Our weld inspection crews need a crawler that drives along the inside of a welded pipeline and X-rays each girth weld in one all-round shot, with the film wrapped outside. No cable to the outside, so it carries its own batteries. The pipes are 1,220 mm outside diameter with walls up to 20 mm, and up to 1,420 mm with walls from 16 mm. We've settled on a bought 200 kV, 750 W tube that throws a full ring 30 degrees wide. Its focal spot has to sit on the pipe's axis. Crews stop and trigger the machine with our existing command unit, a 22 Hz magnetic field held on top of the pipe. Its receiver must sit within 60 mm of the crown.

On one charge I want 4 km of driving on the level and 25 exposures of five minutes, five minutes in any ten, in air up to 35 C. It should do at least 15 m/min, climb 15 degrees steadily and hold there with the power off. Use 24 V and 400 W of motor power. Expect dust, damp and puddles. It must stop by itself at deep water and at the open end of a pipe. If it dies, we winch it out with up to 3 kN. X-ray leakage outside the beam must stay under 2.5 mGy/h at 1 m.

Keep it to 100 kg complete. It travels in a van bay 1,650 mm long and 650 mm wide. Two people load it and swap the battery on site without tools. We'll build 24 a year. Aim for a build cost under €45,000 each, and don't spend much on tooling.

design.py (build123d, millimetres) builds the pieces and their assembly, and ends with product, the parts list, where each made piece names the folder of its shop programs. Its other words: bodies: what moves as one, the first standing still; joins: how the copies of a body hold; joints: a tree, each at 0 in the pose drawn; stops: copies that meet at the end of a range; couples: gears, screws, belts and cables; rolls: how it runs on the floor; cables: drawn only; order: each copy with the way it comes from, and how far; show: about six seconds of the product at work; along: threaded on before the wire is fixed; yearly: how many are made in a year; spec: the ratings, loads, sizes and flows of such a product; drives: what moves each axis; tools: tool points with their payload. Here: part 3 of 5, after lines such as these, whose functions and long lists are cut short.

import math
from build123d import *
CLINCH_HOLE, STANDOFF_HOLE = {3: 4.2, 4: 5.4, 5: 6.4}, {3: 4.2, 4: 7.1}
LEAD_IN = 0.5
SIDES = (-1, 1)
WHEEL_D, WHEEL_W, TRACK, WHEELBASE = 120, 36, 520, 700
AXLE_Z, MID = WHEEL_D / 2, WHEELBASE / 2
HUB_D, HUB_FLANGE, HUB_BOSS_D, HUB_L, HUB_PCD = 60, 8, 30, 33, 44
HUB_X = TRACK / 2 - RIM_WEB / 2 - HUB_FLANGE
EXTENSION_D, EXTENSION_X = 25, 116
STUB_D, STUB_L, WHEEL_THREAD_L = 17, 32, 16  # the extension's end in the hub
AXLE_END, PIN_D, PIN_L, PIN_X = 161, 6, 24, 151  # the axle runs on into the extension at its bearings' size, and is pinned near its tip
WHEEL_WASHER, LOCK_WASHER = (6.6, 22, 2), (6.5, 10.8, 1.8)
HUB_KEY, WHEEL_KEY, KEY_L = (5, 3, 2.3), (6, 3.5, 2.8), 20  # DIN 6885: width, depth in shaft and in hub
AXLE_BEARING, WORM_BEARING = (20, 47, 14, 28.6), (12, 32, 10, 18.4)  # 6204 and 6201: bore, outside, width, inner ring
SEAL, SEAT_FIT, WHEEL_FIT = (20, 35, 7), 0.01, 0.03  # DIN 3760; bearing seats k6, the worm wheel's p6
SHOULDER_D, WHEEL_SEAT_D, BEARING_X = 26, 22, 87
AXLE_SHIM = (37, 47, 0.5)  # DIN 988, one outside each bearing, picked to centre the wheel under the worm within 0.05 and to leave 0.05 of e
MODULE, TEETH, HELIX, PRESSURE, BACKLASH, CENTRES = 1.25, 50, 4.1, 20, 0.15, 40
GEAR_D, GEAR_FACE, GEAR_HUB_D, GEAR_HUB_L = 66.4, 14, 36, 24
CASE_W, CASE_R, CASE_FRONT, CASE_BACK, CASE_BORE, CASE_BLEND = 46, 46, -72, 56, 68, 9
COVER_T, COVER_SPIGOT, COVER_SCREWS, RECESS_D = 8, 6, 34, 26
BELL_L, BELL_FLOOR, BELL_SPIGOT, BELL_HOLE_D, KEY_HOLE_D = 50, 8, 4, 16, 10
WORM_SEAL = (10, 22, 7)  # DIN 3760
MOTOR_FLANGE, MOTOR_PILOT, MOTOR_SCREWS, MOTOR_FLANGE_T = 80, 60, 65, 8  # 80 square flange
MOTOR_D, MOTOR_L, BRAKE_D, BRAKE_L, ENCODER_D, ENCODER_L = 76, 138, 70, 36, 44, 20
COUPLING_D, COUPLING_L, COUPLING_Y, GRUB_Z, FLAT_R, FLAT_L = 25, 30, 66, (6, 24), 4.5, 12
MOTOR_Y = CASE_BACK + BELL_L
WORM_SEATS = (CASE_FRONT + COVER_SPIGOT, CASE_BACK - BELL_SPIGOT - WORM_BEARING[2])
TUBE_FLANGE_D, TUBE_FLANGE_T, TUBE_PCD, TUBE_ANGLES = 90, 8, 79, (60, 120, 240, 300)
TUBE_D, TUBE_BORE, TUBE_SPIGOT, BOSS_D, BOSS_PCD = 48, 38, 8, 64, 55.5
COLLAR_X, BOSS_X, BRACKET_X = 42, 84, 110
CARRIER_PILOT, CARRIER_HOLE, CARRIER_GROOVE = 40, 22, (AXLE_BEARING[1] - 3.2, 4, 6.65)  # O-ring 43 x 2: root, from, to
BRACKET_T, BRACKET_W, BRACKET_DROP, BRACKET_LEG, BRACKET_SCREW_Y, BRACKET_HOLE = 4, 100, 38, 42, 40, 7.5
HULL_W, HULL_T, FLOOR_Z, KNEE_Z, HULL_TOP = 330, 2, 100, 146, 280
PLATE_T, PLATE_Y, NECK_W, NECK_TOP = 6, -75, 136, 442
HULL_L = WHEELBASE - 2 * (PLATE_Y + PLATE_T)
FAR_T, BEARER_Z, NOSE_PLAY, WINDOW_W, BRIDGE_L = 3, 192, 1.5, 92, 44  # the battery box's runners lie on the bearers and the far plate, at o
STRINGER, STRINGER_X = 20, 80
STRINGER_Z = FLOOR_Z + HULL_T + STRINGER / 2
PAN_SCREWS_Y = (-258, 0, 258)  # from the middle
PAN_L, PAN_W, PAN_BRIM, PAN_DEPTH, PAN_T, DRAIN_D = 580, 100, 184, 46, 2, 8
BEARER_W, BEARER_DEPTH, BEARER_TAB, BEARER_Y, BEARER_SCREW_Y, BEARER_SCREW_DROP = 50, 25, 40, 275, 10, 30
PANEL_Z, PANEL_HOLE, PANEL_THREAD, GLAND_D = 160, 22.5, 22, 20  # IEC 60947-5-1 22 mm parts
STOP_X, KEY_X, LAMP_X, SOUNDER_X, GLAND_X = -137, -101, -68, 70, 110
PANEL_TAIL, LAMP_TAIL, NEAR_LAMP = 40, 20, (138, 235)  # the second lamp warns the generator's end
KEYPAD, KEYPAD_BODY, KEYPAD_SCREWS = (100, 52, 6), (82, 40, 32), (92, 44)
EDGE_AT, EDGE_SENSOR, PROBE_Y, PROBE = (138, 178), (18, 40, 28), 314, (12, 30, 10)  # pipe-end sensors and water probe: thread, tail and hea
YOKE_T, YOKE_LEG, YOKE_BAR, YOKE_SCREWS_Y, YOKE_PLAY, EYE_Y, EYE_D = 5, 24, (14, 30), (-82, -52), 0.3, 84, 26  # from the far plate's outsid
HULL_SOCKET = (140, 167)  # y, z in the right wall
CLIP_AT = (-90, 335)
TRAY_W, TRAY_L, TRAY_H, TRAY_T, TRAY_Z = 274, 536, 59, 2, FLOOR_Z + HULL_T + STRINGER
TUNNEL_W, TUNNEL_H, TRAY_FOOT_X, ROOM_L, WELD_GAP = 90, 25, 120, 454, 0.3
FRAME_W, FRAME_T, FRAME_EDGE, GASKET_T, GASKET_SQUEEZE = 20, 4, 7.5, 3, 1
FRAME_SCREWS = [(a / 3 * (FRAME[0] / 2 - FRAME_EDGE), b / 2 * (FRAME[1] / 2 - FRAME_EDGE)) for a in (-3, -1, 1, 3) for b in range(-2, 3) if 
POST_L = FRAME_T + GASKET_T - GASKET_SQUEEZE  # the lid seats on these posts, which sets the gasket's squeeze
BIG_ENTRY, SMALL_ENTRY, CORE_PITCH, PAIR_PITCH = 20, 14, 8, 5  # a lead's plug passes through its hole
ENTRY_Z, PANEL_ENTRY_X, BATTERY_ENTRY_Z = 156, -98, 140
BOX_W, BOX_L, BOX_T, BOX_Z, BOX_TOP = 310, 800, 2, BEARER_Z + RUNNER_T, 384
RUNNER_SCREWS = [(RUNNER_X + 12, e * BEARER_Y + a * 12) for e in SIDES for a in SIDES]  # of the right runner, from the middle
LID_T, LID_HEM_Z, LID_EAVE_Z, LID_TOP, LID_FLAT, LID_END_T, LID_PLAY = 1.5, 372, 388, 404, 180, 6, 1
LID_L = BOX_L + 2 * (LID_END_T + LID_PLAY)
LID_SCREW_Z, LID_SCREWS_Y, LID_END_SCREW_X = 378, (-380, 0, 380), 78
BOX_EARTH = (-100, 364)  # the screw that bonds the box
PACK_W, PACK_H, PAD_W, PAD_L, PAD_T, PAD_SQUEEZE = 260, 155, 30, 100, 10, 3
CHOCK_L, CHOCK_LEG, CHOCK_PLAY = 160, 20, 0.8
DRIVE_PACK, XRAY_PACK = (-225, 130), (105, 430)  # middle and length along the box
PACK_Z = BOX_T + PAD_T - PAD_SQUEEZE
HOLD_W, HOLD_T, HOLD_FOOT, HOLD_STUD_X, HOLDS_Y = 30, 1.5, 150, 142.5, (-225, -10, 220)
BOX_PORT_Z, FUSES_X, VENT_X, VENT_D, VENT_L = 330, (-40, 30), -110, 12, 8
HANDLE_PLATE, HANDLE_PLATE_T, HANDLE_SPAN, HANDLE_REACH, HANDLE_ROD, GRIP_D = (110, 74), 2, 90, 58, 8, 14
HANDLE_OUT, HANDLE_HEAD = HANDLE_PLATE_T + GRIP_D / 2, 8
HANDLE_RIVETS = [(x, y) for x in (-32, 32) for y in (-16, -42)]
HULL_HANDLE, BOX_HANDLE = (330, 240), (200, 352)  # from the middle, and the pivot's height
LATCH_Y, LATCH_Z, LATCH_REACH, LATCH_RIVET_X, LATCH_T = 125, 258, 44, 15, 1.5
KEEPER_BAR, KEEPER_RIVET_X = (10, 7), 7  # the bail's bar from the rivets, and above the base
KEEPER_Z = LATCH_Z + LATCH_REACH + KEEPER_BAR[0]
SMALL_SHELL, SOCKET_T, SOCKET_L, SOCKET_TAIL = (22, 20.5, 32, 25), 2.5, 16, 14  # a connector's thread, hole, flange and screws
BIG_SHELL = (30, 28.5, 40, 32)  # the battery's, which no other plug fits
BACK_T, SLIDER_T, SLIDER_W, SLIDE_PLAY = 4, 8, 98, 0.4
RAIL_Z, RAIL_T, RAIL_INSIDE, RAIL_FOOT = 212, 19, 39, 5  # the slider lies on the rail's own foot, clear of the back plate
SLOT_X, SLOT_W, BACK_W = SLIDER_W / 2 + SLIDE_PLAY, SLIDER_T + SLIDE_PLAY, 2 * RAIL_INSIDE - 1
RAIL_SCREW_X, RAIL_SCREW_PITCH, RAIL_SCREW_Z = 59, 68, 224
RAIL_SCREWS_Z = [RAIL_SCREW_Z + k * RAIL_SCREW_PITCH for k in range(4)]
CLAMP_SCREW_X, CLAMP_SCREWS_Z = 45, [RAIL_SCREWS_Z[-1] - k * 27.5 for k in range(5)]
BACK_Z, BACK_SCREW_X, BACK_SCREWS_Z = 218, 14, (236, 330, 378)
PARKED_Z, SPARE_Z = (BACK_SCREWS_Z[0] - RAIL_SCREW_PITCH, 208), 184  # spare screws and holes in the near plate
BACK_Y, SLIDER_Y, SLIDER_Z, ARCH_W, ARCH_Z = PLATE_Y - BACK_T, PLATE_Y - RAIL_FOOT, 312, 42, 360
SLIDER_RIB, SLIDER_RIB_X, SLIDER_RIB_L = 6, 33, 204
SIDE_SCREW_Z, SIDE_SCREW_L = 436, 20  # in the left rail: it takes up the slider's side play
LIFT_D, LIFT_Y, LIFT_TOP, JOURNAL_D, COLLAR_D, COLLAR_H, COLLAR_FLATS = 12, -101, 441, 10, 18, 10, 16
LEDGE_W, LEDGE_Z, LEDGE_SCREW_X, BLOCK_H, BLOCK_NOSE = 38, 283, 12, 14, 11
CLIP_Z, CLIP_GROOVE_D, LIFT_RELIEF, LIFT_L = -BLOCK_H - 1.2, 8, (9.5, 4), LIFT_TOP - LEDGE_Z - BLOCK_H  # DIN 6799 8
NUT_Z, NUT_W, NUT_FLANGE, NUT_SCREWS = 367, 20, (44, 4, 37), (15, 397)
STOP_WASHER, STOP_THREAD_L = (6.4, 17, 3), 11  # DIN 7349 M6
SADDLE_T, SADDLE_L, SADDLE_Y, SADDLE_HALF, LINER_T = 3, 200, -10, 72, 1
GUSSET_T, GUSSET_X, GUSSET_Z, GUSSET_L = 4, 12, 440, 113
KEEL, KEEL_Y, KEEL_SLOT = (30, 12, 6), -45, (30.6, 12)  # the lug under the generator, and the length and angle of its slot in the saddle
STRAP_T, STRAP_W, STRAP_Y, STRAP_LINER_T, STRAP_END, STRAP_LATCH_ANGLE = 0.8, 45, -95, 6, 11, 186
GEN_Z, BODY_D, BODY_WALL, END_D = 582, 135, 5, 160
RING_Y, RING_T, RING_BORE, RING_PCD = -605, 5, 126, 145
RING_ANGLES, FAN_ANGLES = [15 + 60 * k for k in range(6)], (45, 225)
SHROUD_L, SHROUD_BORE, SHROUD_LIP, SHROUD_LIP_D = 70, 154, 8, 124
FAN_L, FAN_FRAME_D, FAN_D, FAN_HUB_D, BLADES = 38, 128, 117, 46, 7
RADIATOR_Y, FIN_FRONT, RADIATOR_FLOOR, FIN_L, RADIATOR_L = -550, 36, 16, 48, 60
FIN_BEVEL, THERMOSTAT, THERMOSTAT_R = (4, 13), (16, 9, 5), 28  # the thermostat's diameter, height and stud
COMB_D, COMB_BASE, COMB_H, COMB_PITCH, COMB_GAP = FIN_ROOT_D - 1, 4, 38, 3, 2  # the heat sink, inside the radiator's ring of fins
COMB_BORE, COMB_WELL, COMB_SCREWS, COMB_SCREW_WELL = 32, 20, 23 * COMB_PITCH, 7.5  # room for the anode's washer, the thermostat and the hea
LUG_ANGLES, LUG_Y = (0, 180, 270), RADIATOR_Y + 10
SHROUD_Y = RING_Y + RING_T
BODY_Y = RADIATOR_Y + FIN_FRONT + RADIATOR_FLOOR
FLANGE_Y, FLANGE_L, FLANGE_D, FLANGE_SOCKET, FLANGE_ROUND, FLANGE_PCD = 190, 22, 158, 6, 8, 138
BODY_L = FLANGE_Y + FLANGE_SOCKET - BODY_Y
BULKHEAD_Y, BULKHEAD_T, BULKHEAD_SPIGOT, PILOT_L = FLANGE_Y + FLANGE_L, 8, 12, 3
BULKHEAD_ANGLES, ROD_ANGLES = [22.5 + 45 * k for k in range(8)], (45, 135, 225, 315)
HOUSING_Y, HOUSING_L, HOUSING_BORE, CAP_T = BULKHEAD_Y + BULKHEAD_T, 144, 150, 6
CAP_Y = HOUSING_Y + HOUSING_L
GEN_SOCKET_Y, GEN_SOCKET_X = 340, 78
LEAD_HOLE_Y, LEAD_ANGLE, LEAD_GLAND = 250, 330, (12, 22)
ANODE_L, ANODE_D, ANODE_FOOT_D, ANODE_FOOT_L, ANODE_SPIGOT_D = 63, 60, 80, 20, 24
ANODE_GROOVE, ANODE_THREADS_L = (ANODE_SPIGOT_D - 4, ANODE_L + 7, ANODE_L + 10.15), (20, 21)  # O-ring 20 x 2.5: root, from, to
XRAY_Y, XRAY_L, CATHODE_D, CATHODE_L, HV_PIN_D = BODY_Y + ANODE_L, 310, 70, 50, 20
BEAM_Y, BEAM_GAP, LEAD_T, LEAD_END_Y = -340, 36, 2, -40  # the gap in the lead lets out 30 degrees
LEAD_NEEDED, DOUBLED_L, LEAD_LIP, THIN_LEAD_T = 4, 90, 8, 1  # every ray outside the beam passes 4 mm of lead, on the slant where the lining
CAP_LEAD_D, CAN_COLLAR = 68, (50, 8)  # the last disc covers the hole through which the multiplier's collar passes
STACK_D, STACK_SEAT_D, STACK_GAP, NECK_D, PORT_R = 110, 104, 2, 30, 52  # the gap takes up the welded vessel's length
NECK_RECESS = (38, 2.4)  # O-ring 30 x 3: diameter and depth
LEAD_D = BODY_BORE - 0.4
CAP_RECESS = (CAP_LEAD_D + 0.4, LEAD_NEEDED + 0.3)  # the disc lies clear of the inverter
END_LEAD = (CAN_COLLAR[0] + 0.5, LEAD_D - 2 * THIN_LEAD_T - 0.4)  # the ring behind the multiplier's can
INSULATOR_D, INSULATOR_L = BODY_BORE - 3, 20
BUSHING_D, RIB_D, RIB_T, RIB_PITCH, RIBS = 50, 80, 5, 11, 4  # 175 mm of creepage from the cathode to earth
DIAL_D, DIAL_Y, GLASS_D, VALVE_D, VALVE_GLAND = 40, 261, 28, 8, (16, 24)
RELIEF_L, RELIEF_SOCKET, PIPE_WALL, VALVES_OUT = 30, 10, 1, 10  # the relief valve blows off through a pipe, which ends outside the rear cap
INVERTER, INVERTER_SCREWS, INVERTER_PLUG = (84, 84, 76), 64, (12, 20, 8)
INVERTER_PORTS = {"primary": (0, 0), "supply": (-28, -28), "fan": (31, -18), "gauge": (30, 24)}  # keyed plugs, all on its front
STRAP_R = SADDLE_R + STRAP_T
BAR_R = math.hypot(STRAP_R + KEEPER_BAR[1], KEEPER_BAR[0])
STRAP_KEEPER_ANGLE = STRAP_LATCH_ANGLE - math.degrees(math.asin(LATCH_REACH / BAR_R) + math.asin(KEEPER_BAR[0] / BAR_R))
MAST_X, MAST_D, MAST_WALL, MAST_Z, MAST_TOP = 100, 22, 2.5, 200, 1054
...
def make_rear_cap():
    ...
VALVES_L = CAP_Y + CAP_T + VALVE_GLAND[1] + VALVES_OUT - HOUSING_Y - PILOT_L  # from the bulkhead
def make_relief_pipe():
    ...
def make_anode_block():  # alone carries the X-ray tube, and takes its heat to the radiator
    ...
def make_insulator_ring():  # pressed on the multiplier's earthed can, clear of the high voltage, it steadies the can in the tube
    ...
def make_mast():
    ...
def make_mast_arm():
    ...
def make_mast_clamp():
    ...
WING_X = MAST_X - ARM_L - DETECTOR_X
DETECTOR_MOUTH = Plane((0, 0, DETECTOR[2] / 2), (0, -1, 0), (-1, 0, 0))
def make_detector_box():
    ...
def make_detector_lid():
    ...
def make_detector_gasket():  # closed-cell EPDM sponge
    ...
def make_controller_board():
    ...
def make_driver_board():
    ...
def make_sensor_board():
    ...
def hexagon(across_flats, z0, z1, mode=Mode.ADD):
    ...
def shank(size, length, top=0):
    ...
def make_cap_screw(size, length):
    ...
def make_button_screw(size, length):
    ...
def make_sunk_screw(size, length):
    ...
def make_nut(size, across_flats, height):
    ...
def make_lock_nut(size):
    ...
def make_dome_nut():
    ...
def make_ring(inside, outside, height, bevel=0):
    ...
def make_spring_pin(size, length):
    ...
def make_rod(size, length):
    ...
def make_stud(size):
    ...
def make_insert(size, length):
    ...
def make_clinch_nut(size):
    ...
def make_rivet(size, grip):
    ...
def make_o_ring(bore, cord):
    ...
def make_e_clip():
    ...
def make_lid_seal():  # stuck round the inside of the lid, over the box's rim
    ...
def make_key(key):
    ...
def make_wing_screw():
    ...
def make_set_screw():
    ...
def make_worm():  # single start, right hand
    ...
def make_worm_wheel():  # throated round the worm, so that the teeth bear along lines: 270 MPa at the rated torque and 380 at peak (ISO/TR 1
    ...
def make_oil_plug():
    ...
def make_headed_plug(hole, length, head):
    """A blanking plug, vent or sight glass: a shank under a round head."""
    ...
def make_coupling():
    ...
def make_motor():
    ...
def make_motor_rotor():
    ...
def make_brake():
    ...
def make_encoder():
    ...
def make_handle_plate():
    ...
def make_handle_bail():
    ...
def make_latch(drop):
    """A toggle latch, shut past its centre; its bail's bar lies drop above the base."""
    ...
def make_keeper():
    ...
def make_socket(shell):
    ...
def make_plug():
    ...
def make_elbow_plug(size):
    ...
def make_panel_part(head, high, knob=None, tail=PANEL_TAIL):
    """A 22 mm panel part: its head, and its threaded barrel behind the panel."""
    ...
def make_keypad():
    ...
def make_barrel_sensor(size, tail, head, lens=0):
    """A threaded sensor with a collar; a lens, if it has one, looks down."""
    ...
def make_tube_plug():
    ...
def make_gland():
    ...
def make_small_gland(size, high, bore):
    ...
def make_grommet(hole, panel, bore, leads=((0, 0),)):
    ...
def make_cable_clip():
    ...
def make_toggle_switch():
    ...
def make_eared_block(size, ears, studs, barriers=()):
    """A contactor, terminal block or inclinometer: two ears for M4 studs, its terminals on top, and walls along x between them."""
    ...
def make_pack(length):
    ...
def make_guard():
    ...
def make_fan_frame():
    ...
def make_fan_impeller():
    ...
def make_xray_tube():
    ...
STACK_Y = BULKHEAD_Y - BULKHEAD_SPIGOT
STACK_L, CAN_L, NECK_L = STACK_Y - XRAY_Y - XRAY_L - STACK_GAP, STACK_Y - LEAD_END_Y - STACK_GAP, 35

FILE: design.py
def make_multiplier():  # an earthed can, a ribbed bushing, and a cap whose sprung contact bears on the end of the tube's pin with 5 mm of room all round
    with BuildPart() as part:
        ribs = [corner for k in range(1, RIBS + 1) for corner in groove(BUSHING_D, RIB_D, CAN_L + k * RIB_PITCH - RIB_T, CAN_L + k * RIB_PITCH, 2)]
        cap, contact, well = CAN_L + (RIBS + 1) * RIB_PITCH, STACK_L + STACK_GAP - 20, HV_PIN_D + 10
        revolve(section([(0, -NECK_L), (NECK_D, -NECK_L, -1), (NECK_D, 0), (CAN_COLLAR[0], 0), CAN_COLLAR, (STACK_D, CAN_COLLAR[1], 4), (STACK_D, CAN_L - INSULATOR_L), (STACK_SEAT_D, CAN_L - INSULATOR_L), (STACK_SEAT_D, CAN_L, 3),
                         (BUSHING_D, CAN_L), *ribs, (BUSHING_D, cap), (CATHODE_D, cap, 8), (CATHODE_D, STACK_L, 4), (well, STACK_L, -2), (well, contact - 6), (12, contact - 6), (12, contact), (0, contact)]), Axis.Z)
    return part.part


ANODE_LEAD_L, CATHODE_LEAD_L, CAN_LEAD_L = BEAM_Y - BEAM_GAP / 2 - BODY_Y, LEAD_END_Y - BEAM_Y - BEAM_GAP / 2, STACK_Y - STACK_GAP - LEAD_END_Y
SINGLE_BORE, DOUBLED_BORE = LEAD_D - 2 * LEAD_T, LEAD_D - 2 * LEAD_NEEDED


def make_anode_shield():  # doubled beside the window, with a floor round the anode block's foot
    with BuildPart() as part:
        floor, hole = ANODE_LEAD_L - LEAD_NEEDED, ANODE_FOOT_D + 2
        revolve(section([(DOUBLED_BORE, 0, -LEAD_IN), (LEAD_D, 0), (LEAD_D, ANODE_LEAD_L, -LEAD_IN), (hole, ANODE_LEAD_L), (hole, floor, -LEAD_IN), *groove(DOUBLED_BORE, SINGLE_BORE, floor, DOUBLED_L)[1:]]), Axis.Z)
    return part.part


def make_cathode_shield():  # doubled beside the window, single round the cathode, with a lip that stops the insulator ring
    with BuildPart() as part:
        revolve(section([(DOUBLED_BORE, 0, -LEAD_IN), (LEAD_D, 0), (LEAD_D, CATHODE_LEAD_L, -LEAD_IN), (DOUBLED_BORE, CATHODE_LEAD_L), *groove(DOUBLED_BORE, SINGLE_BORE, CATHODE_LEAD_L - DOUBLED_L, LEAD_LIP)]), Axis.Z)
    return part.part


def make_gas_fitting(diameter, height):
    with BuildPart() as part:
        hexagon(14, 0, 10)
        revolve(ring_section(0, diameter, 10, height, 1), Axis.Z)
        shank(10, 12)
    return part.part


def make_relief_valve():  # its only outlet is the compression fitting on its end
    with BuildPart() as part:
        add(make_gas_fitting(12, RELIEF_L))
        hexagon(14, RELIEF_L - RELIEF_SOCKET, RELIEF_L - 1)
        holes(Plane.XY.offset(RELIEF_L), [(0, 0)], VALVE_D, RELIEF_SOCKET)
        holes(Plane.XY.offset(RELIEF_L), [(0, 0)], VALVE_D - 2 * PIPE_WALL, RELIEF_L - 10)
    return part.part


def make_gauge():  # its dial faces +x
    with BuildPart() as part:
        centre = DIAL_Y - HOUSING_Y - PILOT_L
        add(make_gas_fitting(10, centre - DIAL_D / 2 + 3))
        with Locations(radial(-8, 0, centre)):
            Cylinder(DIAL_D / 2, 22, align=UP)
        holes(radial(14, 0, centre), [(0, 0)], DIAL_D - 4, 1)
    return part.part


def make_thermostat():
    with BuildPart() as part:
        hexagon(THERMOSTAT[0] - 2, 0, 2)
        revolve(ring_section(0, THERMOSTAT[0] - 2, 2, THERMOSTAT[1], LEAD_IN), Axis.Z)
        shank(4, THERMOSTAT[2])
    return part.part


def make_inverter():
    with BuildPart() as part:
        Box(*INVERTER, align=UP)
        fillet(part.edges().filter_by(Axis.Z), 6)
        holes(Plane.XY.offset(10), square_of(INVERTER_SCREWS), 5, 10)
        with Locations(*[(*at, INVERTER[2]) for at in INVERTER_PORTS.values()]):
            Box(*INVERTER_PLUG, align=UP)
    return part.part


# ================================================================ places
def place(origin, out, x=None):
    return Location(frame(origin, out, x))


def facing(y, x=0, z=0):
    """For a piece whose z points to the viewer and whose y is up."""
    return place((x, y, z), (0, -1, 0))


def backward(y, x=0, z=0):
    return place((x, y, z), (0, 1, 0))


def spread(places, points, z=0, turn=Location()):
    return [p * Pos(u, v, z) * turn for p in places for u, v in points]


def gen(y):
    return facing(y, z=GEN_Z)


def outboard(x):
    """On both ends of both axles: z outward, x up."""
    return [unit * place((s * x, 0, 0), (s, 0, 0), Z) for unit in UNITS for s in SIDES]


def along_axle(x):
    return [unit * place((x, 0, 0), (1, 0, 0), Z) for unit in UNITS]


def along_worm(y, way=1):
    return [unit * place((0, y, CENTRES), (0, way, 0)) for unit in UNITS]


def on_walls(half_width, y, z):
    """Left near, left far, right near, right far."""
    return [Location(wall_plane(s, half_width, MID + e * y, z)) for s in SIDES for e in SIDES]


FLIP = Rot(180, 0, 0)
UNITS = [Pos(0, 0, AXLE_Z), Pos(0, WHEELBASE, AXLE_Z) * Rot(0, 0, 180)]
FAR_Y, ROOM_END = MID + HULL_L / 2 + FAR_T, ROOM_L / 2 + TRAY_T
BOX, TRAY, TRAY_TOP = Pos(0, MID, BOX_Z), Pos(0, MID, TRAY_Z), Pos(0, MID, TRAY_Z + TRAY_H)
GLANDS = [(backward(FAR_Y, GLAND_X, PANEL_Z), FAR_T), (backward(MID + ROOM_END, GLAND_X, BATTERY_ENTRY_Z), TRAY_T)]  # place and wall
HANDLES = on_walls(HULL_W / 2, *HULL_HANDLE) + on_walls(BOX_W / 2, *BOX_HANDLE)
RAISED = 5
BAILS = [h * Pos(0, 0, HANDLE_OUT) * Rot(-90 * (k == RAISED), 0, 0) for k, h in enumerate(HANDLES)]
LATCHES, KEEPERS = on_walls(HULL_W / 2, LATCH_Y, LATCH_Z), on_walls(BOX_W / 2, LATCH_Y, KEEPER_Z)
STRAP_LATCH, STRAP_KEEPER = (gen(STRAP_Y) * Location(radial(STRAP_R, a, STRAP_W / 2)) for a in (STRAP_LATCH_ANGLE, STRAP_KEEPER_ANGLE))
SOCKETS = [Location(wall_plane(1, HULL_W / 2, *HULL_SOCKET)), backward(MID + BOX_L / 2, GLAND_X, BOX_PORT_Z), place((-GEN_SOCKET_X, GEN_SOCKET_Y, GEN_Z), (-1, 0, 0))]
SOCKET_SCREWS = [spread([at], square_of(shell[3])) for at, shell in zip(SOCKETS, (SMALL_SHELL, BIG_SHELL, SMALL_SHELL))]
FUSES = [backward(MID + BOX_L / 2, x, BOX_PORT_Z) for x in FUSES_X]
PANEL = [backward(FAR_Y, x, PANEL_Z) for x in (STOP_X, KEY_X, SOUNDER_X, LAMP_X)]
LAMPS, EDGES = [PANEL[3], facing(PLATE_Y, *NEAR_LAMP)], [(facing(PLATE_Y, *EDGE_AT), PLATE_T), (backward(FAR_Y, *EDGE_AT) * Rot(0, 0, 180), FAR_T)]
PROBE_AT, YOKE_AT, BOX_ENDS_Y = Pos(0, PROBE_Y, FLOOR_Z - PAN_DEPTH) * FLIP, Pos(0, FAR_Y, TRAY_Z), (MID - BOX_L / 2, MID + BOX_L / 2)
GAS_PORTS, DECK_Y = [gen(HOUSING_Y + PILOT_L) * Pos(*at) * FLIP for at in PORTS], RADIATOR_Y + FIN_FRONT
DETECTOR_AT = Pos(DETECTOR_X, MAST_Y, DETECTOR_Z)
MOUTH = DETECTOR_AT * Location(DETECTOR_MOUTH)
SWITCH_AT = MOUTH * Pos(0, SWITCH_UP, SEAM + DETECTOR_LID_T)
SENSOR_AT = DETECTOR_AT * Pos(SENSOR_BOARD[0] / 2 + 0.25, 0, SENSOR_BOARD_Z) * FLIP
LEDGE_TOP = Pos(0, LIFT_Y, LEDGE_Z + BLOCK_H)
ROD_L = CAP_Y + CAP_T + 5 - BULKHEAD_Y - 1
CONTACTOR_STUDS, TERMINAL_STUDS = square_of(20), square_of(TERMINAL_PITCH)

if __name__ == "__main__":
    stringer, bearer, gear_housing, worm, worm_wheel, worm_cover, motor_bell = make_stringer(), make_bearer(), make_gear_housing(), make_worm(), make_worm_wheel(), make_worm_cover(), make_motor_bell()
    axle_tube, seal_carrier, axle_bracket, axle, axle_spacer = make_axle_tube(), make_seal_carrier(), make_axle_bracket(), make_axle(), make_axle_spacer()
    extension, hub, rim, tyre, lid_end, battery_strap, gusset = make_extension(), make_hub(), make_rim(), make_tyre(), make_lid_end(), make_battery_strap(), make_gusset()
    battery_pad, battery_chock, ear_stud, ear_nut = make_battery_pad(), make_battery_chock(), make_stud(4), make_lock_nut(4)
    driver_board, motor, motor_rotor, brake, encoder = make_driver_board(), make_motor(), make_motor_rotor(), make_brake(), make_encoder()
    handle_plate, handle_bail, grip, keeper, socket = make_handle_plate(), make_handle_bail(), make_ring(HANDLE_ROD, GRIP_D, HANDLE_SPAN - 20, 1), make_keeper(), make_socket(SMALL_SHELL)
    box_latch, strap_latch = make_latch(KEEPER_BAR[1] - (HULL_W - BOX_W) / 2), make_latch(math.sqrt(BAR_R**2 - LATCH_REACH**2) - STRAP_R)
    cap = {s: make_cap_screw(*s) for s in ((4, 12), (4, 16), (5, 10), (5, 16), (5, 20), (6, 16), (6, 35), (6, 45), (10, 20))}
    button = {s: make_button_screw(*s) for s in ((3, 8), (3, 12), (4, 6), (4, 8), (4, 12), (4, 16), (5, 8), (5, 16), (5, SIDE_SCREW_L), (6, 12), (6, 16), (6, 25))}
    sunk = {s: make_sunk_screw(*s) for s in ((4, 10), (4, 12), (4, 20))}
    rivet = {s: make_rivet(*s) for s in ((4, 4), (3, 3.5), (3, 2.3))}
    clinch = {size: make_clinch_nut(size) for size in CLINCH_HOLE}
    axle_inner, axle_outer = make_ring(AXLE_BEARING[0], AXLE_BEARING[3], AXLE_BEARING[2]), make_ring(AXLE_BEARING[3] + 0.6, *AXLE_BEARING[1:3], 0.3)
    worm_inner, worm_outer = make_ring(WORM_BEARING[0], WORM_BEARING[3], WORM_BEARING[2]), make_ring(WORM_BEARING[3] + 0.6, *WORM_BEARING[1:3], 0.3)
    lip_seal, tube_seal, axle_shim, coupling, set_screw = make_ring(*SEAL, 0.4), make_o_ring(64, 2), make_ring(*AXLE_SHIM), make_coupling(), make_set_screw()
    wheel_key, hub_key, drive_pin, mast_pin, wheel_washer = make_key(WHEEL_KEY), make_key(HUB_KEY), make_spring_pin(PIN_D, PIN_L), make_spring_pin(*MAST_PIN), make_ring(*WHEEL_WASHER)
    lock_washer, carrier_seal, lid_post, gland, gland_nut = make_ring(*LOCK_WASHER), make_o_ring(43, 2), make_ring(4, STANDOFF_HOLE[4], POST_L), make_gland(), make_nut(GLAND_D, 24, 4)
    motor_grommet, small_grommet, four_way_grommet = make_grommet(BIG_ENTRY, TRAY_T, 7), make_grommet(SMALL_ENTRY, TRAY_T, 3), make_grommet(BIG_ENTRY, TRAY_T, 3, square_of(CORE_PITCH))
    standoff, stud, lock_nut, dome_nut, tie_rod, lid_insert = make_ring(3, STANDOFF_HOLE[3], STANDOFF_L), make_stud(5), make_lock_nut(5), make_dome_nut(), make_rod(5, ROD_L), make_insert(3, 4)
    contactor, fuse_holder, panel_nut = make_eared_block(CONTACTOR, CONTACTOR_EARS, CONTACTOR_STUDS), make_panel_part(24, 16), make_nut(PANEL_THREAD, 27, 5)
    worm_seal, oil_plug, bell_plug, two_way_grommet = make_ring(*WORM_SEAL, 0.4), make_oil_plug(), make_headed_plug(KEY_HOLE_D, 7, 1.5), make_grommet(SMALL_ENTRY, TRAY_T, 3, [(0, s * PAIR_PITCH / 2) for s in SIDES])
    terminal_block = make_eared_block((TERMINALS[1], TERMINALS[0], TERMINALS[2]), TERMINAL_EARS, TERMINAL_STUDS, [k * (TERMINALS[0] - BARRIER[0]) / 2 for k in (-1, 0, 1)])
    lamp, edge_sensor, sensor_nut = make_panel_part(24, 22, tail=LAMP_TAIL), make_barrel_sensor(*EDGE_SENSOR, lens=10), make_nut(EDGE_SENSOR[0], 24, 4)
    valve_gland, vent, slider_rib = make_small_gland(*VALVE_GLAND, VALVE_D), make_headed_plug(VENT_D, VENT_L, 4), make_slider_rib()
    worm_seats = [p for pair in zip(*(along_worm(y) for y in WORM_SEATS)) for p in pair]
    assembly = Compound(children=[
        Pos(0, MID, FLOOR_Z) * make_hull(),  # Hull-1
        facing(PLATE_Y + PLATE_T) * make_near_plate(),  # Near plate-1
        facing(FAR_Y) * make_far_plate(),  # Far plate-1
        *[Pos(s * STRINGER_X, MID, STRINGER_Z) * stringer for s in SIDES],  # Stringer
        *[p * Pos(s * STRINGER_X, 0) * button[6, 16] for p in (facing(PLATE_Y, z=STRINGER_Z), backward(FAR_Y, z=STRINGER_Z)) for s in SIDES],  # Stringer screw
        YOKE_AT * make_tow_yoke(),  # Tow yoke-1
        *[YOKE_AT * Pos(s * STRINGER_X, y, YOKE_T) * cap[6, 16] for s in SIDES for y in YOKE_SCREWS_Y],  # Yoke screw
        *[Pos(0, MID + e * BEARER_Y, BEARER_Z) * FLIP * bearer for e in SIDES],  # Bearer
        *[p * clinch[5] for p in spread(on_walls(HULL_W / 2 - 2 * HULL_T, BEARER_Y, BEARER_Z - BEARER_SCREW_DROP), [(s * BEARER_SCREW_Y, 0) for s in SIDES], turn=FLIP)],  # Bearer nut
        *[p * button[5, 8] for p in spread(on_walls(HULL_W / 2, BEARER_Y, BEARER_Z - BEARER_SCREW_DROP), [(s * BEARER_SCREW_Y, 0) for s in SIDES])],  # Bearer screw
        *[Pos(s * x, MID + y, BEARER_Z - HULL_T) * FLIP * clinch[4] for x, y in RUNNER_SCREWS for s in SIDES],  # Runner nut
        Pos(0, MID, BEARER_Z) * make_left_runner(),  # Left runner-1
        Pos(0, MID, BEARER_Z) * make_right_runner(),  # Right runner-1
        *[Pos(s * x, MID + y, BOX_Z) * sunk[4, 10] for x, y in RUNNER_SCREWS for s in SIDES],  # Runner screw
        Pos(0, MID, FLOOR_Z) * make_belly_pan(),  # Belly pan-1
        PROBE_AT * make_barrel_sensor(*PROBE),  # Water probe-1
        PROBE_AT * Pos(0, 0, -PAN_T) * FLIP * make_nut(PROBE[0], 17, 4),  # Probe nut-1
        *[Pos(s * STRINGER_X, MID + y, FLOOR_Z - PAN_T) * FLIP * button[6, 12] for s in SIDES for y in PAN_SCREWS_Y],  # Pan screw
        TRAY * make_tray(),  # Tray-1
        TRAY * facing(-ROOM_L / 2) * make_tray_near_end(),  # Tray near end-1
        TRAY * facing(ROOM_END) * make_tray_far_end(),  # Tray far end-1
        TRAY_TOP * make_tray_frame(),  # Tray frame-1
        *[p * lid_post for p in spread([TRAY_TOP], FRAME_SCREWS)],  # Lid post
        TRAY_TOP * Pos(0, 0, FRAME_T) * make_tray_gasket(),  # Tray gasket-1
        TRAY_TOP * Pos(0, 0, POST_L) * make_tray_lid(),  # Tray lid-1
        *[p * button[4, 8] for p in spread([TRAY_TOP], FRAME_SCREWS, POST_L + TRAY_T)],  # Tray lid screw
        *[p * button[6, 12] for p in spread([TRAY], TRAY_SCREWS, TRAY_T)],  # Tray screw
        *[TRAY * Pos(0, s * MOTOR_ENTRY, TUNNEL_H) * motor_grommet for s in SIDES],  # Motor grommet
        *[TRAY * Pos(0, y, TUNNEL_H) * small_grommet for y in (-BRAKE_ENTRY, -ENCODER_ENTRY, BRAKE_ENTRY, ENCODER_ENTRY, PROBE_Y - MID)],  # Small grommet
        *[p * four_way_grommet for p in (Location(wall_plane(1, TRAY_W / 2, *HULL_SOCKET)), backward(MID + ROOM_END, PANEL_ENTRY_X, ENTRY_Z))],  # Four-way grommet
        *[p * two_way_grommet for p in (facing(MID - ROOM_END, PAIR_ENTRY_X, ENTRY_Z), backward(MID + ROOM_END, PAIR_ENTRY_X, ENTRY_Z))],  # Two-way grommet
        facing(MID - ROOM_END, DETECTOR_ENTRY_X, ENTRY_Z) * make_grommet(BIG_ENTRY, TRAY_T, 4.5),  # Tray grommet-1
        *[unit * gear_housing for unit in UNITS],  # Gear housing
        *[unit * Location(seat) * oil_plug for unit in UNITS for seat in OIL_SEATS],  # Oil plug
        *[p * worm for p in along_worm(0)],  # Worm
        *[p * worm_inner for p in worm_seats],  # Worm bearing inner
        *[p * worm_outer for p in worm_seats],  # Worm bearing outer
        *[p * worm_cover for p in along_worm(CASE_FRONT, -1)],  # Worm cover
        *[p * button[4, 16] for p in spread(along_worm(CASE_FRONT - COVER_T, -1), square_of(COVER_SCREWS))],  # Cover screw
        *[p * motor_bell for p in along_worm(CASE_BACK)],  # Motor bell
        *[p * worm_seal for p in along_worm(CASE_BACK)],  # Worm seal
        *[p * Location(radial(MOTOR_FLANGE / 2, 90, z)) * bell_plug for p in along_worm(COUPLING_Y) for z in GRUB_Z],  # Bell plug
        *[p * cap[4, 16] for p in spread(along_worm(CASE_BACK + BELL_FLOOR), square_of(COVER_SCREWS))],  # Bell screw
        *[p * coupling for p in along_worm(COUPLING_Y)],  # Coupling
        *[p * Location(radial(COUPLING_D / 2, 90, z)) * set_screw for p in along_worm(COUPLING_Y) for z in GRUB_Z],  # Set screw
        *[p * motor for p in along_worm(MOTOR_Y)],  # Motor
        *[p * motor_rotor for p in along_worm(MOTOR_Y)],  # Motor rotor
        *[p * brake for p in along_worm(MOTOR_Y + MOTOR_L)],  # Brake
        *[p * encoder for p in along_worm(MOTOR_Y + MOTOR_L + BRAKE_L)],  # Encoder
        *[p * cap[5, 16] for p in spread(along_worm(MOTOR_Y + MOTOR_FLANGE_T), square_of(MOTOR_SCREWS))],  # Motor screw
        *[p * axle for p in along_axle(0)],  # Axle
        *[p * Location(radial((WHEEL_SEAT_D + WHEEL_FIT) / 2 - WHEEL_KEY[1], 0, 0)) * wheel_key for p in along_axle(0)],  # Wheel key
        *[p * worm_wheel for p in along_axle(0)],  # Worm wheel
        *[p * axle_spacer for p in along_axle(GEAR_HUB_L / 2)],  # Axle spacer
        *[p * axle_tube for p in outboard(CASE_W / 2)],  # Axle tube
        *[p * tube_seal for p in outboard(CASE_W / 2 - 4.3)],  # Tube seal
        *[p * cap[5, 16] for p in spread(outboard(CASE_W / 2 + TUBE_FLANGE_T), circle_of(TUBE_PCD, TUBE_ANGLES))],  # Tube screw
        *[p * axle_inner for p in outboard(BEARING_X)],  # Axle bearing inner
        *[p * axle_outer for p in outboard(BEARING_X)],  # Axle bearing outer
        *[p * axle_shim for p in outboard(BEARING_X + AXLE_BEARING[2])],  # Axle shim
        *[p * seal_carrier for p in outboard(BRACKET_X - CARRIER_L)],  # Seal carrier
        *[p * carrier_seal for p in outboard(BRACKET_X - CARRIER_L + sum(CARRIER_GROOVE[1:]) / 2)],  # Carrier seal
        *[p * lip_seal for p in outboard(BRACKET_X - CARRIER_L + 1)],  # Lip seal
        *[p * axle_bracket for p in outboard(BRACKET_X)],  # Axle bracket
        *[p * button[4, 12] for p in spread(outboard(BRACKET_X + BRACKET_T), circle_of(BOSS_PCD, ROD_ANGLES))],  # Boss screw
        *[Pos(s * STRINGER_X, y + e * BRACKET_SCREW_Y, FLOOR_Z - BRACKET_T) * FLIP * cap[6, 16] for y in (0, WHEELBASE) for s in SIDES for e in SIDES],  # Bracket screw
        *[p * extension for p in outboard(EXTENSION_X)],  # Extension
        *[p * Location(radial(-PIN_L / 2, 0, 0)) * drive_pin for p in outboard(PIN_X)],  # Drive pin
        *[p * Location(radial(STUB_D / 2 - HUB_KEY[1], 0, STUB_L / 2)) * hub_key for p in outboard(HUB_X)],  # Hub key
        *[p * hub for p in outboard(HUB_X)],  # Hub
        *[p * rim for p in outboard(TRACK / 2)],  # Rim
        *[p * tyre for p in outboard(TRACK / 2)],  # Tyre
        *[p * cap[5, 16] for p in spread(outboard(HUB_X), circle_of(HUB_PCD, ROD_ANGLES), turn=FLIP)],  # Hub screw
        *[p * wheel_washer for p in outboard(HUB_X + HUB_L)],  # Wheel washer
        *[p * lock_washer for p in outboard(HUB_X + HUB_L + WHEEL_WASHER[2])],  # Lock washer
        *[p * cap[6, 16] for p in outboard(HUB_X + HUB_L + WHEEL_WASHER[2] + LOCK_WASHER[2])],  # Wheel screw
        *[Pos(x, y, TRAY_Z) * standoff for x, y in STANDOFFS],  # Standoff
        Pos(*CONTROLLER_AT, BOARD_Z) * make_controller_board(),  # Controller board-1
        *[Pos(x, y, BOARD_Z) * driver_board for x, y in DRIVERS_AT],  # Driver board
        *[Pos(x, y, BOARD_Z + BOARD_T) * button[3, 8] for x, y in STANDOFFS],  # Board screw
        *[Pos(x, y, TRAY_Z + TRAY_T) * contactor for x, y in CONTACTORS_AT],  # Contactor
        *[Pos(x, y, TRAY_Z + TRAY_T) * Rot(0, 0, 90) * terminal_block for x, y in TERMINALS_AT],  # Terminal block
        Pos(*INCLINOMETER_AT, TRAY_Z + TRAY_T) * make_eared_block(INCLINOMETER, INCLINOMETER_EARS, [(0, 0)]),  # Inclinometer-1
        *[Pos(x, y, TRAY_Z) * ear_stud for x, y in EAR_STUDS],  # Ear stud
        *[Pos(x, y, TRAY_Z + TRAY_T + 3) * ear_nut for x, y in EAR_STUDS],  # Ear nut

        *[Pos(x, y, TRAY_Z) * ear_stud for x, y in EARTHS_AT],  # Earth stud
        *[Pos(x, y, TRAY_Z + TRAY_T) * ear_nut for x, y in EARTHS_AT],  # Earth nut
        PANEL[0] * make_panel_part(38, 24),  # Stop button-1
        PANEL[1] * make_panel_part(22, 12, (3, 18, 20)),  # Key switch-1
        PANEL[2] * make_panel_part(30, 14),  # Sounder-1
        *[p * lamp for p in LAMPS],  # Warning lamp
        backward(FAR_Y, 0, PANEL_Z) * Rot(0, 0, 180) * make_keypad(),  # Keypad-1
        *[backward(FAR_Y + KEYPAD[2], x, PANEL_Z + z) * button[3, 12] for x, z in square_of(*KEYPAD_SCREWS)],  # Keypad screw
        *[p * edge_sensor for p, _ in EDGES],  # Pipe-end sensor
        *[p * Pos(0, 0, -t) * FLIP * sensor_nut for p, t in EDGES],  # Sensor nut
        *[p * Pos(0, 0, -t) * FLIP * panel_nut for places, t in ((PANEL, FAR_T), (FUSES, BOX_T), (LAMPS[1:], PLATE_T)) for p in places],  # Panel nut
        *[p * gland for p, _ in GLANDS],  # Gland
        *[p * Pos(0, 0, -t) * FLIP * gland_nut for p, t in GLANDS],  # Gland nut
        SOCKETS[0] * socket,  # Hull socket-1
        SOCKETS[1] * make_socket(BIG_SHELL),  # Battery socket-1
        SOCKETS[2] * socket,  # Generator inlet-1
        *[p * Pos(0, 0, SOCKET_T) * button[3, 8] for screws in SOCKET_SCREWS for p in screws],  # Socket screw
        *[p * Pos(0, 0, -t) * FLIP * clinch[3] for screws, t in zip(SOCKET_SCREWS, (HULL_T, BOX_T)) for p in screws],  # Socket nut
        SOCKETS[0] * make_elbow_plug(SMALL_SHELL[0]),  # Elbow plug-1
        SOCKETS[1] * make_elbow_plug(BIG_SHELL[0]),  # Battery plug-1
        SOCKETS[2] * make_plug(),  # Generator plug-1
        *[p * handle_plate for p in HANDLES],  # Handle plate
        *[p * handle_bail for p in BAILS],  # Handle bail
        *[p * place((10 - HANDLE_SPAN / 2, -HANDLE_REACH, 0), (1, 0, 0)) * grip for p in BAILS],  # Handle grip
        *[p * rivet[4, 4] for p in spread(HANDLES[:4], HANDLE_RIVETS, HANDLE_PLATE_T)],  # Hull handle rivet
        *[p * rivet[4, 4] for p in spread(HANDLES[4:], HANDLE_RIVETS, HANDLE_PLATE_T)],  # Box handle rivet
        *[p * box_latch for p in LATCHES],  # Box latch
        *[p * rivet[3, 3.5] for p in spread(LATCHES, [(s * LATCH_RIVET_X, 0) for s in SIDES], LATCH_T)],  # Latch rivet
        *[p * keeper for p in (*KEEPERS, STRAP_KEEPER)],  # Keeper
        *[p * rivet[3, 3.5] for p in spread(KEEPERS, [(s * KEEPER_RIVET_X, 0) for s in SIDES], LATCH_T)],  # Keeper rivet
        BOX * make_battery_box(),  # Battery box-1
        facing(BOX_ENDS_Y[0] + BOX_T) * make_box_near_end(),  # Box near end-1
        facing(BOX_ENDS_Y[1]) * make_box_far_end(),  # Box far end-1
        facing(BOX_ENDS_Y[0], *BOX_EARTH) * button[4, 12],  # Box earth screw-1
        backward(BOX_ENDS_Y[0] + BOX_T, *BOX_EARTH) * ear_nut,  # Box earth nut-1
        backward(BOX_ENDS_Y[1], VENT_X, BOX_PORT_Z) * vent,  # Box vent-1
        backward(BOX_ENDS_Y[1], VENT_X, BOX_PORT_Z) * Pos(0, 0, -BOX_T) * FLIP * make_nut(VENT_D, 15, 3),  # Vent nut-1
        *[BOX * Pos(s * (PACK_W - PAD_W) / 2, y, BOX_T) * battery_pad for y in HOLDS_Y for s in SIDES],  # Battery pad
        *[BOX * Pos(0, y, BOX_T) * Rot(0, 0, turn) * Pos(0, length / 2 + CHOCK_PLAY) * battery_chock for y, length in (DRIVE_PACK, XRAY_PACK) for turn in (0, 180)],  # Battery chock
        BOX * Pos(0, DRIVE_PACK[0], PACK_Z) * make_pack(DRIVE_PACK[1]),  # Drive pack-1
        BOX * Pos(0, XRAY_PACK[0], PACK_Z) * make_pack(XRAY_PACK[1]),  # Generator pack-1
        *[BOX * Pos(0, y, BOX_T) * battery_strap for y in HOLDS_Y],  # Battery strap
        *[BOX * Pos(s * HOLD_STUD_X, y) * stud for y in HOLDS_Y for s in SIDES],  # Stud
        *[BOX * Pos(s * HOLD_STUD_X, y, BOX_T + HOLD_T) * lock_nut for y in HOLDS_Y for s in SIDES],  # Strap nut
        *[p * fuse_holder for p in FUSES],  # Fuse holder
        Pos(0, MID, LID_HEM_Z) * make_lid(),  # Lid-1
        Pos(0, MID, LID_HEM_Z) * make_lid_seal(),  # Lid seal-1
        *[facing(MID + e * (LID_L - LID_END_T) / 2, z=LID_HEM_Z) * lid_end for e in SIDES],  # Lid end
        *[Pos(x, MID + y, LID_TOP) * button[3, 8] for x, y in square_of(2 * LID_END_SCREW_X, LID_L - LID_END_T)],  # Lid end screw
        *[Location(wall_plane(s, BOX_W / 2 - BOX_T, MID + y, LID_SCREW_Z)) * FLIP * clinch[4] for s in SIDES for y in LID_SCREWS_Y],  # Lid nut
        *[Location(wall_plane(s, BOX_W / 2 + LID_T, MID + y, LID_SCREW_Z)) * button[4, 6] for s in SIDES for y in LID_SCREWS_Y],  # Lid screw
        facing(PLATE_Y) * make_back_plate(),  # Back plate-1
        *[facing(BACK_Y, s * BACK_SCREW_X, z) * sunk[4, 10] for s in SIDES for z in BACK_SCREWS_Z],  # Back plate screw
        *[facing(PLATE_Y, s * BACK_SCREW_X, z) * button[4, 6] for s in SIDES for z in PARKED_Z],  # Spare screw
        facing(PLATE_Y) * make_left_rail(),  # Left rail-1
        facing(PLATE_Y) * make_right_rail(),  # Right rail-1
        *[facing(PLATE_Y - RAIL_T, s * RAIL_SCREW_X, z) * button[6, 25] for s in SIDES for z in RAIL_SCREWS_Z],  # Rail screw
        *[facing(SLIDER_Y - SLIDER_T - 8, s * CLAMP_SCREW_X, z) * button[5, 8] for s in SIDES for z in CLAMP_SCREWS_Z],  # Clamp screw
        place((-SLIDER_W / 2 - SIDE_SCREW_L, SLIDER_Y - SLOT_W / 2, SIDE_SCREW_Z), (-1, 0, 0)) * button[5, SIDE_SCREW_L],  # Side screw-1
        Pos(0, LIFT_Y, LEDGE_Z) * make_ledge(),  # Ledge-1
        *[backward(PLATE_Y + PLATE_T, s * LEDGE_SCREW_X, LEDGE_Z + BLOCK_H / 2) * cap[5, 20] for s in SIDES],  # Ledge screw
        LEDGE_TOP * make_lift_screw(),  # Lift screw-1
        LEDGE_TOP * Pos(0, 0, CLIP_Z) * Rot(0, 0, 90) * make_e_clip(),  # Lift screw clip-1
        Pos(0, LIFT_Y, LIFT_TOP) * make_ring(*STOP_WASHER),  # Stop washer-1
        Pos(0, LIFT_Y, LIFT_TOP + STOP_WASHER[2]) * button[6, 12],  # Stop screw-1
        Pos(0, LIFT_Y, NUT_Z) * make_lift_nut(),  # Lift nut-1
        *[facing(SLIDER_Y - SLIDER_T - NUT_FLANGE[1], s * NUT_SCREWS[0], NUT_SCREWS[1]) * cap[5, 10] for s in SIDES],  # Nut screw
        facing(SLIDER_Y) * make_slider(),  # Slider-1
        *[Pos(s * SLIDER_RIB_X, SLIDER_Y - SLIDER_T - SLIDER_RIB / 2, SLIDER_Z) * slider_rib for s in SIDES],  # Slider rib
        gen(SADDLE_Y) * make_saddle(),  # Saddle-1
        *[Location(Plane((x, SLIDER_Y - SLIDER_T, GUSSET_Z), (0, -1, 0), (-1, 0, 0))) * gusset for x in (-GUSSET_X, GUSSET_X + GUSSET_T)],  # Gusset
        gen(SADDLE_Y) * make_saddle_liner(),  # Saddle liner-1
        gen(STRAP_Y) * make_strap(),  # Strap-1
        gen(STRAP_Y) * make_strap_liner(),  # Strap liner-1
        STRAP_LATCH * strap_latch,  # Strap latch-1
        *[gen(STRAP_Y) * Location(radial(STRAP_R + LATCH_T, a, z)) * rivet[3, 2.3] for a, z in STRAP_RIVETS],  # Strap rivet
        gen(BODY_Y + BODY_L) * make_generator_tube(),  # Generator tube-1
        place((0, KEEL_Y, GEN_Z - BODY_D / 2), (1, 0, 0)) * make_keel(),  # Keel-1
        gen(RADIATOR_Y + RADIATOR_L) * make_radiator(),  # Radiator-1
        gen(DECK_Y) * make_heat_sink(),  # Heat sink-1
        *[p * cap[4, 12] for p in spread([gen(DECK_Y)], square_of(COMB_SCREWS), COMB_BASE)],  # Heat sink screw
        gen(DECK_Y) * Pos(0, THERMOSTAT_R) * make_thermostat(),  # Thermostat-1
        gen(BULKHEAD_Y) * make_rear_flange(),  # Rear flange-1
        gen(BEAM_Y - BEAM_GAP / 2) * make_anode_shield(),  # Anode shield-1
        gen(BEAM_Y + BEAM_GAP / 2) * make_window_ring(),  # Window ring-1
        gen(LEAD_END_Y) * make_cathode_shield(),  # Cathode shield-1
        gen(LEAD_END_Y + CAN_LEAD_L) * make_ring(LEAD_D - 2 * THIN_LEAD_T, LEAD_D, CAN_LEAD_L),  # Can shield-1
        gen(STACK_Y - CAN_COLLAR[1] + LEAD_NEEDED) * make_ring(*END_LEAD, LEAD_NEEDED),  # End shield-1
        gen(CAP_Y - PILOT_L + CAP_RECESS[1]) * make_ring(0, CAP_LEAD_D, LEAD_NEEDED),  # Cap shield-1
        gen(XRAY_Y) * make_anode_block(),  # Anode block-1
        gen(XRAY_Y - sum(ANODE_GROOVE[1:]) / 2) * make_o_ring(20, 2.5),  # Anode seal-1
        gen(DECK_Y) * make_ring(10.5, 30, 2.5),  # Anode washer-1
        gen(DECK_Y - 2.5) * cap[10, 20],  # Anode screw-1
        gen(XRAY_Y + XRAY_L) * make_xray_tube(),  # X-ray tube-1
        gen(STACK_Y - CAN_L + INSULATOR_L) * make_insulator_ring(),  # Insulator ring-1
        gen(STACK_Y) * make_multiplier(),  # Multiplier-1
        gen(HOUSING_Y) * make_bulkhead(),  # Bulkhead-1
        gen(STACK_Y + 5.1) * make_o_ring(120, 3),  # Bulkhead seal-1
        gen(STACK_Y + NECK_RECESS[1] / 2) * make_o_ring(NECK_D, 3),  # Neck seal-1
        gen(HOUSING_Y + PILOT_L) * FLIP * make_nut(NECK_D, 40, 8),  # Neck nut-1
        GAS_PORTS[0] * make_gas_fitting(VALVE_D, VALVES_L),  # Fill valve-1
        GAS_PORTS[1] * make_gauge(),  # Pressure gauge-1
        GAS_PORTS[2] * make_relief_valve(),  # Relief valve-1
        GAS_PORTS[2] * Pos(0, 0, RELIEF_L - RELIEF_SOCKET) * make_relief_pipe(),  # Relief pipe-1
        *[p * cap[5, 20] for p in spread([gen(HOUSING_Y + PILOT_L)], circle_of(FLANGE_PCD, BULKHEAD_ANGLES), turn=FLIP)],  # Bulkhead screw
        *[p * tie_rod for p in spread([gen(BULKHEAD_Y + 1 + ROD_L)], circle_of(FLANGE_PCD, ROD_ANGLES), turn=FLIP)],  # Tie rod
        gen(CAP_Y) * make_rear_housing(),  # Rear housing-1
        gen(LEAD_HOLE_Y) * Location(radial(END_D / 2, LEAD_ANGLE, 0)) * make_small_gland(*LEAD_GLAND, FAN_CORES * FAN_WIRE_D + 0.2),  # Fan lead gland-1
        gen(DIAL_Y) * Location(radial(GEN_SOCKET_X, 0, 0)) * make_headed_plug(GLASS_D - 0.2, 6, 2),  # Sight glass-1
        gen(CAP_Y + CAP_T) * make_rear_cap(),  # Rear cap-1
        *[p * valve_gland for p in spread([gen(CAP_Y + CAP_T)], PORTS[::2], turn=FLIP)],  # Valve gland
        gen(CAP_Y + CAP_T) * Pos(*PORTS[1]) * FLIP * vent,  # Housing vent-1
        gen(CAP_Y - PILOT_L) * make_inverter(),  # Inverter-1
        *[p * button[5, 16] for p in spread([gen(CAP_Y + CAP_T)], square_of(INVERTER_SCREWS), turn=FLIP)],  # Inverter screw
        *[p * dome_nut for p in spread([gen(CAP_Y + CAP_T)], circle_of(FLANGE_PCD, ROD_ANGLES), turn=FLIP)],  # Cap nut
        gen(SHROUD_Y + SHROUD_L) * make_shroud(),  # Shroud-1
        *[gen(LUG_Y) * Location(radial(END_D / 2, a, 0)) * button[4, 12] for a in LUG_ANGLES],  # Shroud screw
        gen(SHROUD_Y + SHROUD_LIP + FAN_L) * make_fan_frame(),  # Fan frame-1
        gen(SHROUD_Y + SHROUD_LIP + FAN_L) * make_fan_impeller(),  # Fan impeller-1
        gen(SHROUD_Y) * make_guard(),  # Fan guard-1
        gen(SHROUD_Y) * make_fan_ring(),  # Fan ring-1
        *[p * sunk[4, 12] for p in spread([gen(RING_Y)], circle_of(RING_PCD, RING_ANGLES))],  # Ring screw
        *[p * sunk[4, 20] for p in spread([gen(RING_Y)], circle_of(RING_PCD, FAN_ANGLES))],  # Fan screw
        Pos(MAST_X, MAST_Y, CLAMP_Z) * make_mast_clamp(),  # Mast clamp-1
        *[facing(MAST_Y - CLAMP[1] / 2, MAST_X + x, CLAMP_Z + z) * cap[6, 45] for x, z in CLAMP_MOUNTS],  # Mast clamp screw
        *[facing(MAST_Y - CLAMP[1] / 2, MAST_X + x, CLAMP_Z + z) * cap[6, 35] for x, z in PINCH_SCREWS],  # Pinch screw
        Pos(MAST_X, MAST_Y, MAST_Z) * make_mast(),  # Mast-1
        Pos(MAST_X, MAST_Y, MAST_Z) * make_tube_plug(),  # Mast plug-1
        *[facing(MAST_Y + MAST_PIN[1] / 2, MAST_X, z) * mast_pin for z in MAST_PINS_Z],  # Mast pin
        Pos(MAST_X, MAST_Y, MAST_TOP) * make_mast_arm(),  # Mast arm-1
        DETECTOR_AT * make_detector_box(),  # Detector box-1
        DETECTOR_AT * Pos(WING_X, 0) * FLIP * make_insert(5, 8),  # Box insert-1
        Pos(MAST_X - ARM_L, MAST_Y, MAST_TOP) * FLIP * Rot(0, 0, 60) * make_wing_screw(),  # Wing screw-1
        DETECTOR_AT * Pos(*DETECTOR_LEAD) * FLIP * make_grommet(GROMMET_HOLE, DETECTOR_WALL, 4.5),  # Detector grommet-1
        SENSOR_AT * make_sensor_board(),  # Sensor board-1
        MOUTH * Pos(0, 0, SEAM - GASKET_T) * make_detector_gasket(),  # Detector gasket-1
        MOUTH * Pos(0, 0, SEAM) * make_detector_lid(),  # Detector lid-1
        *[p * lid_insert for p in spread([MOUTH], DETECTOR_SCREWS)],  # Lid insert
        *[p * button[3, 12] for p in spread([MOUTH], DETECTOR_SCREWS, SEAM + DETECTOR_LID_T)],  # Detector screw
        SWITCH_AT * make_toggle_switch(),  # Range switch-1
        SWITCH_AT * make_ring(*SWITCH_SEAL),  # Switch seal-1
        SWITCH_AT * Pos(0, 0, SWITCH_SEAL[2] - SWITCH_SQUEEZE) * make_nut(6, 10, 3),  # Switch nut-1
        Pos(CLIP_AT[0], PLATE_Y + PLATE_T, CLIP_AT[1]) * Rot(-90, 0, 0) * make_cable_clip(),  # Cable clip-1
        facing(PLATE_Y, *CLIP_AT) * button[5, 16],  # Clip screw-1
        backward(PLATE_Y + PLATE_T + 1, *CLIP_AT) * lock_nut,  # Clip nut-1
    ])


# ================================================================ product
ALU, SHEET_ALU, STAINLESS, CUT_STAINLESS, ALLOY_STEEL, BRONZE = "aluminium 6061-T6", "aluminium 5052-H32", "stainless steel 304", "stainless steel 303", "alloy steel 42CrMo4", "phosphor bronze"
STEEL_LOOK, BRIGHT, ANODISED, GREY, DARK_GREY, PALE = "stainless steel", "aluminium", "grey anodised aluminium", "#939a98 paint", "#6d737a paint", "#cdd8e0 paint"
MADE = {
    "Hull": (STAINLESS, STEEL_LOOK), "Near plate": (STAINLESS, STEEL_LOOK), "Far plate": (STAINLESS, STEEL_LOOK), "Stringer": (ALU, BRIGHT), "Bearer": (SHEET_ALU, BRIGHT),
    "Belly pan": (SHEET_ALU, BRIGHT), "Tray": (SHEET_ALU, BRIGHT), "Tray near end": (SHEET_ALU, BRIGHT), "Tray far end": (SHEET_ALU, BRIGHT), "Tray frame": (SHEET_ALU, BRIGHT),
    "Tray gasket": ("foam", "black rubber"), "Tray lid": (SHEET_ALU, BRIGHT), "Gear housing": (ALU, BRIGHT), "Tow yoke": (STAINLESS, STEEL_LOOK),
    "Worm cover": (ALU, BRIGHT), "Motor bell": (ALU, BRIGHT), "Axle": (ALLOY_STEEL, "chrome"), "Axle spacer": (CUT_STAINLESS, STEEL_LOOK), "Axle tube": (ALU, BRIGHT),
    "Seal carrier": (ALU, BRIGHT), "Axle bracket": (STAINLESS, STEEL_LOOK), "Extension": (ALLOY_STEEL, "chrome"), "Hub": (CUT_STAINLESS, STEEL_LOOK), "Rim": (ALU, "#2c3240 paint"),
    "Tyre": ("rubber NBR", "#5b6888 plastic"), "Battery box": (SHEET_ALU, ANODISED), "Lid": (SHEET_ALU, "black paint"), "Lid end": (ALU, BRIGHT), "Battery strap": (STAINLESS, STEEL_LOOK),
    "Battery chock": (SHEET_ALU, ANODISED), "Battery pad": ("foam", "black rubber"), "Back plate": (ALU, BRIGHT), "Left rail": (ALU, ANODISED), "Right rail": (ALU, ANODISED), "Slider": (STAINLESS, STEEL_LOOK),
    "Saddle": (STAINLESS, STEEL_LOOK), "Gusset": (STAINLESS, STEEL_LOOK), "Saddle liner": ("rubber EPDM", "black rubber"), "Strap": (STAINLESS, "blackened steel"), "Strap liner": ("foam", "#d8d8d0 plastic"),
    "Ledge": (BRONZE, "nickel"), "Lift nut": (BRONZE, "nickel"), "Lift screw": (CUT_STAINLESS, STEEL_LOOK), "Generator tube": (ALU, GREY), "Radiator": (ALU, "#b4b8b6 paint"), "Rear flange": (ALU, "#c8ccca paint"),
    "Shroud": (ALU, DARK_GREY), "Fan ring": (ALU, BRIGHT), "Bulkhead": (ALU, BRIGHT), "Rear housing": (ALU, DARK_GREY), "Rear cap": (ALU, DARK_GREY), "Anode block": ("copper", "copper"),
    "Insulator ring": ("PTFE", "white plastic"), "Mast": (STAINLESS, STEEL_LOOK), "Mast arm": (STAINLESS, STEEL_LOOK), "Mast clamp": (ALU, BRIGHT), "Detector box": ("PA12", PALE), "Detector lid": ("PA12", PALE),
    "Box near end": (SHEET_ALU, ANODISED), "Box far end": (SHEET_ALU, ANODISED), "Left runner": (ALU, ANODISED), "Keel": (ALU, GREY), "Window ring": (ALU, BRIGHT),
    "Controller board": ("FR4", "green plastic"), "Driver board": ("FR4", "green plastic"), "Sensor board": ("FR4", "green plastic"),
    "Right runner": (ALU, ANODISED), "Heat sink": ("aluminium 6063-T6", "black anodised aluminium"), "Relief pipe": (STAINLESS, STEEL_LOOK), "Detector gasket": ("foam", "black rubber"),
    "Slider rib": (STAINLESS, STEEL_LOOK)}
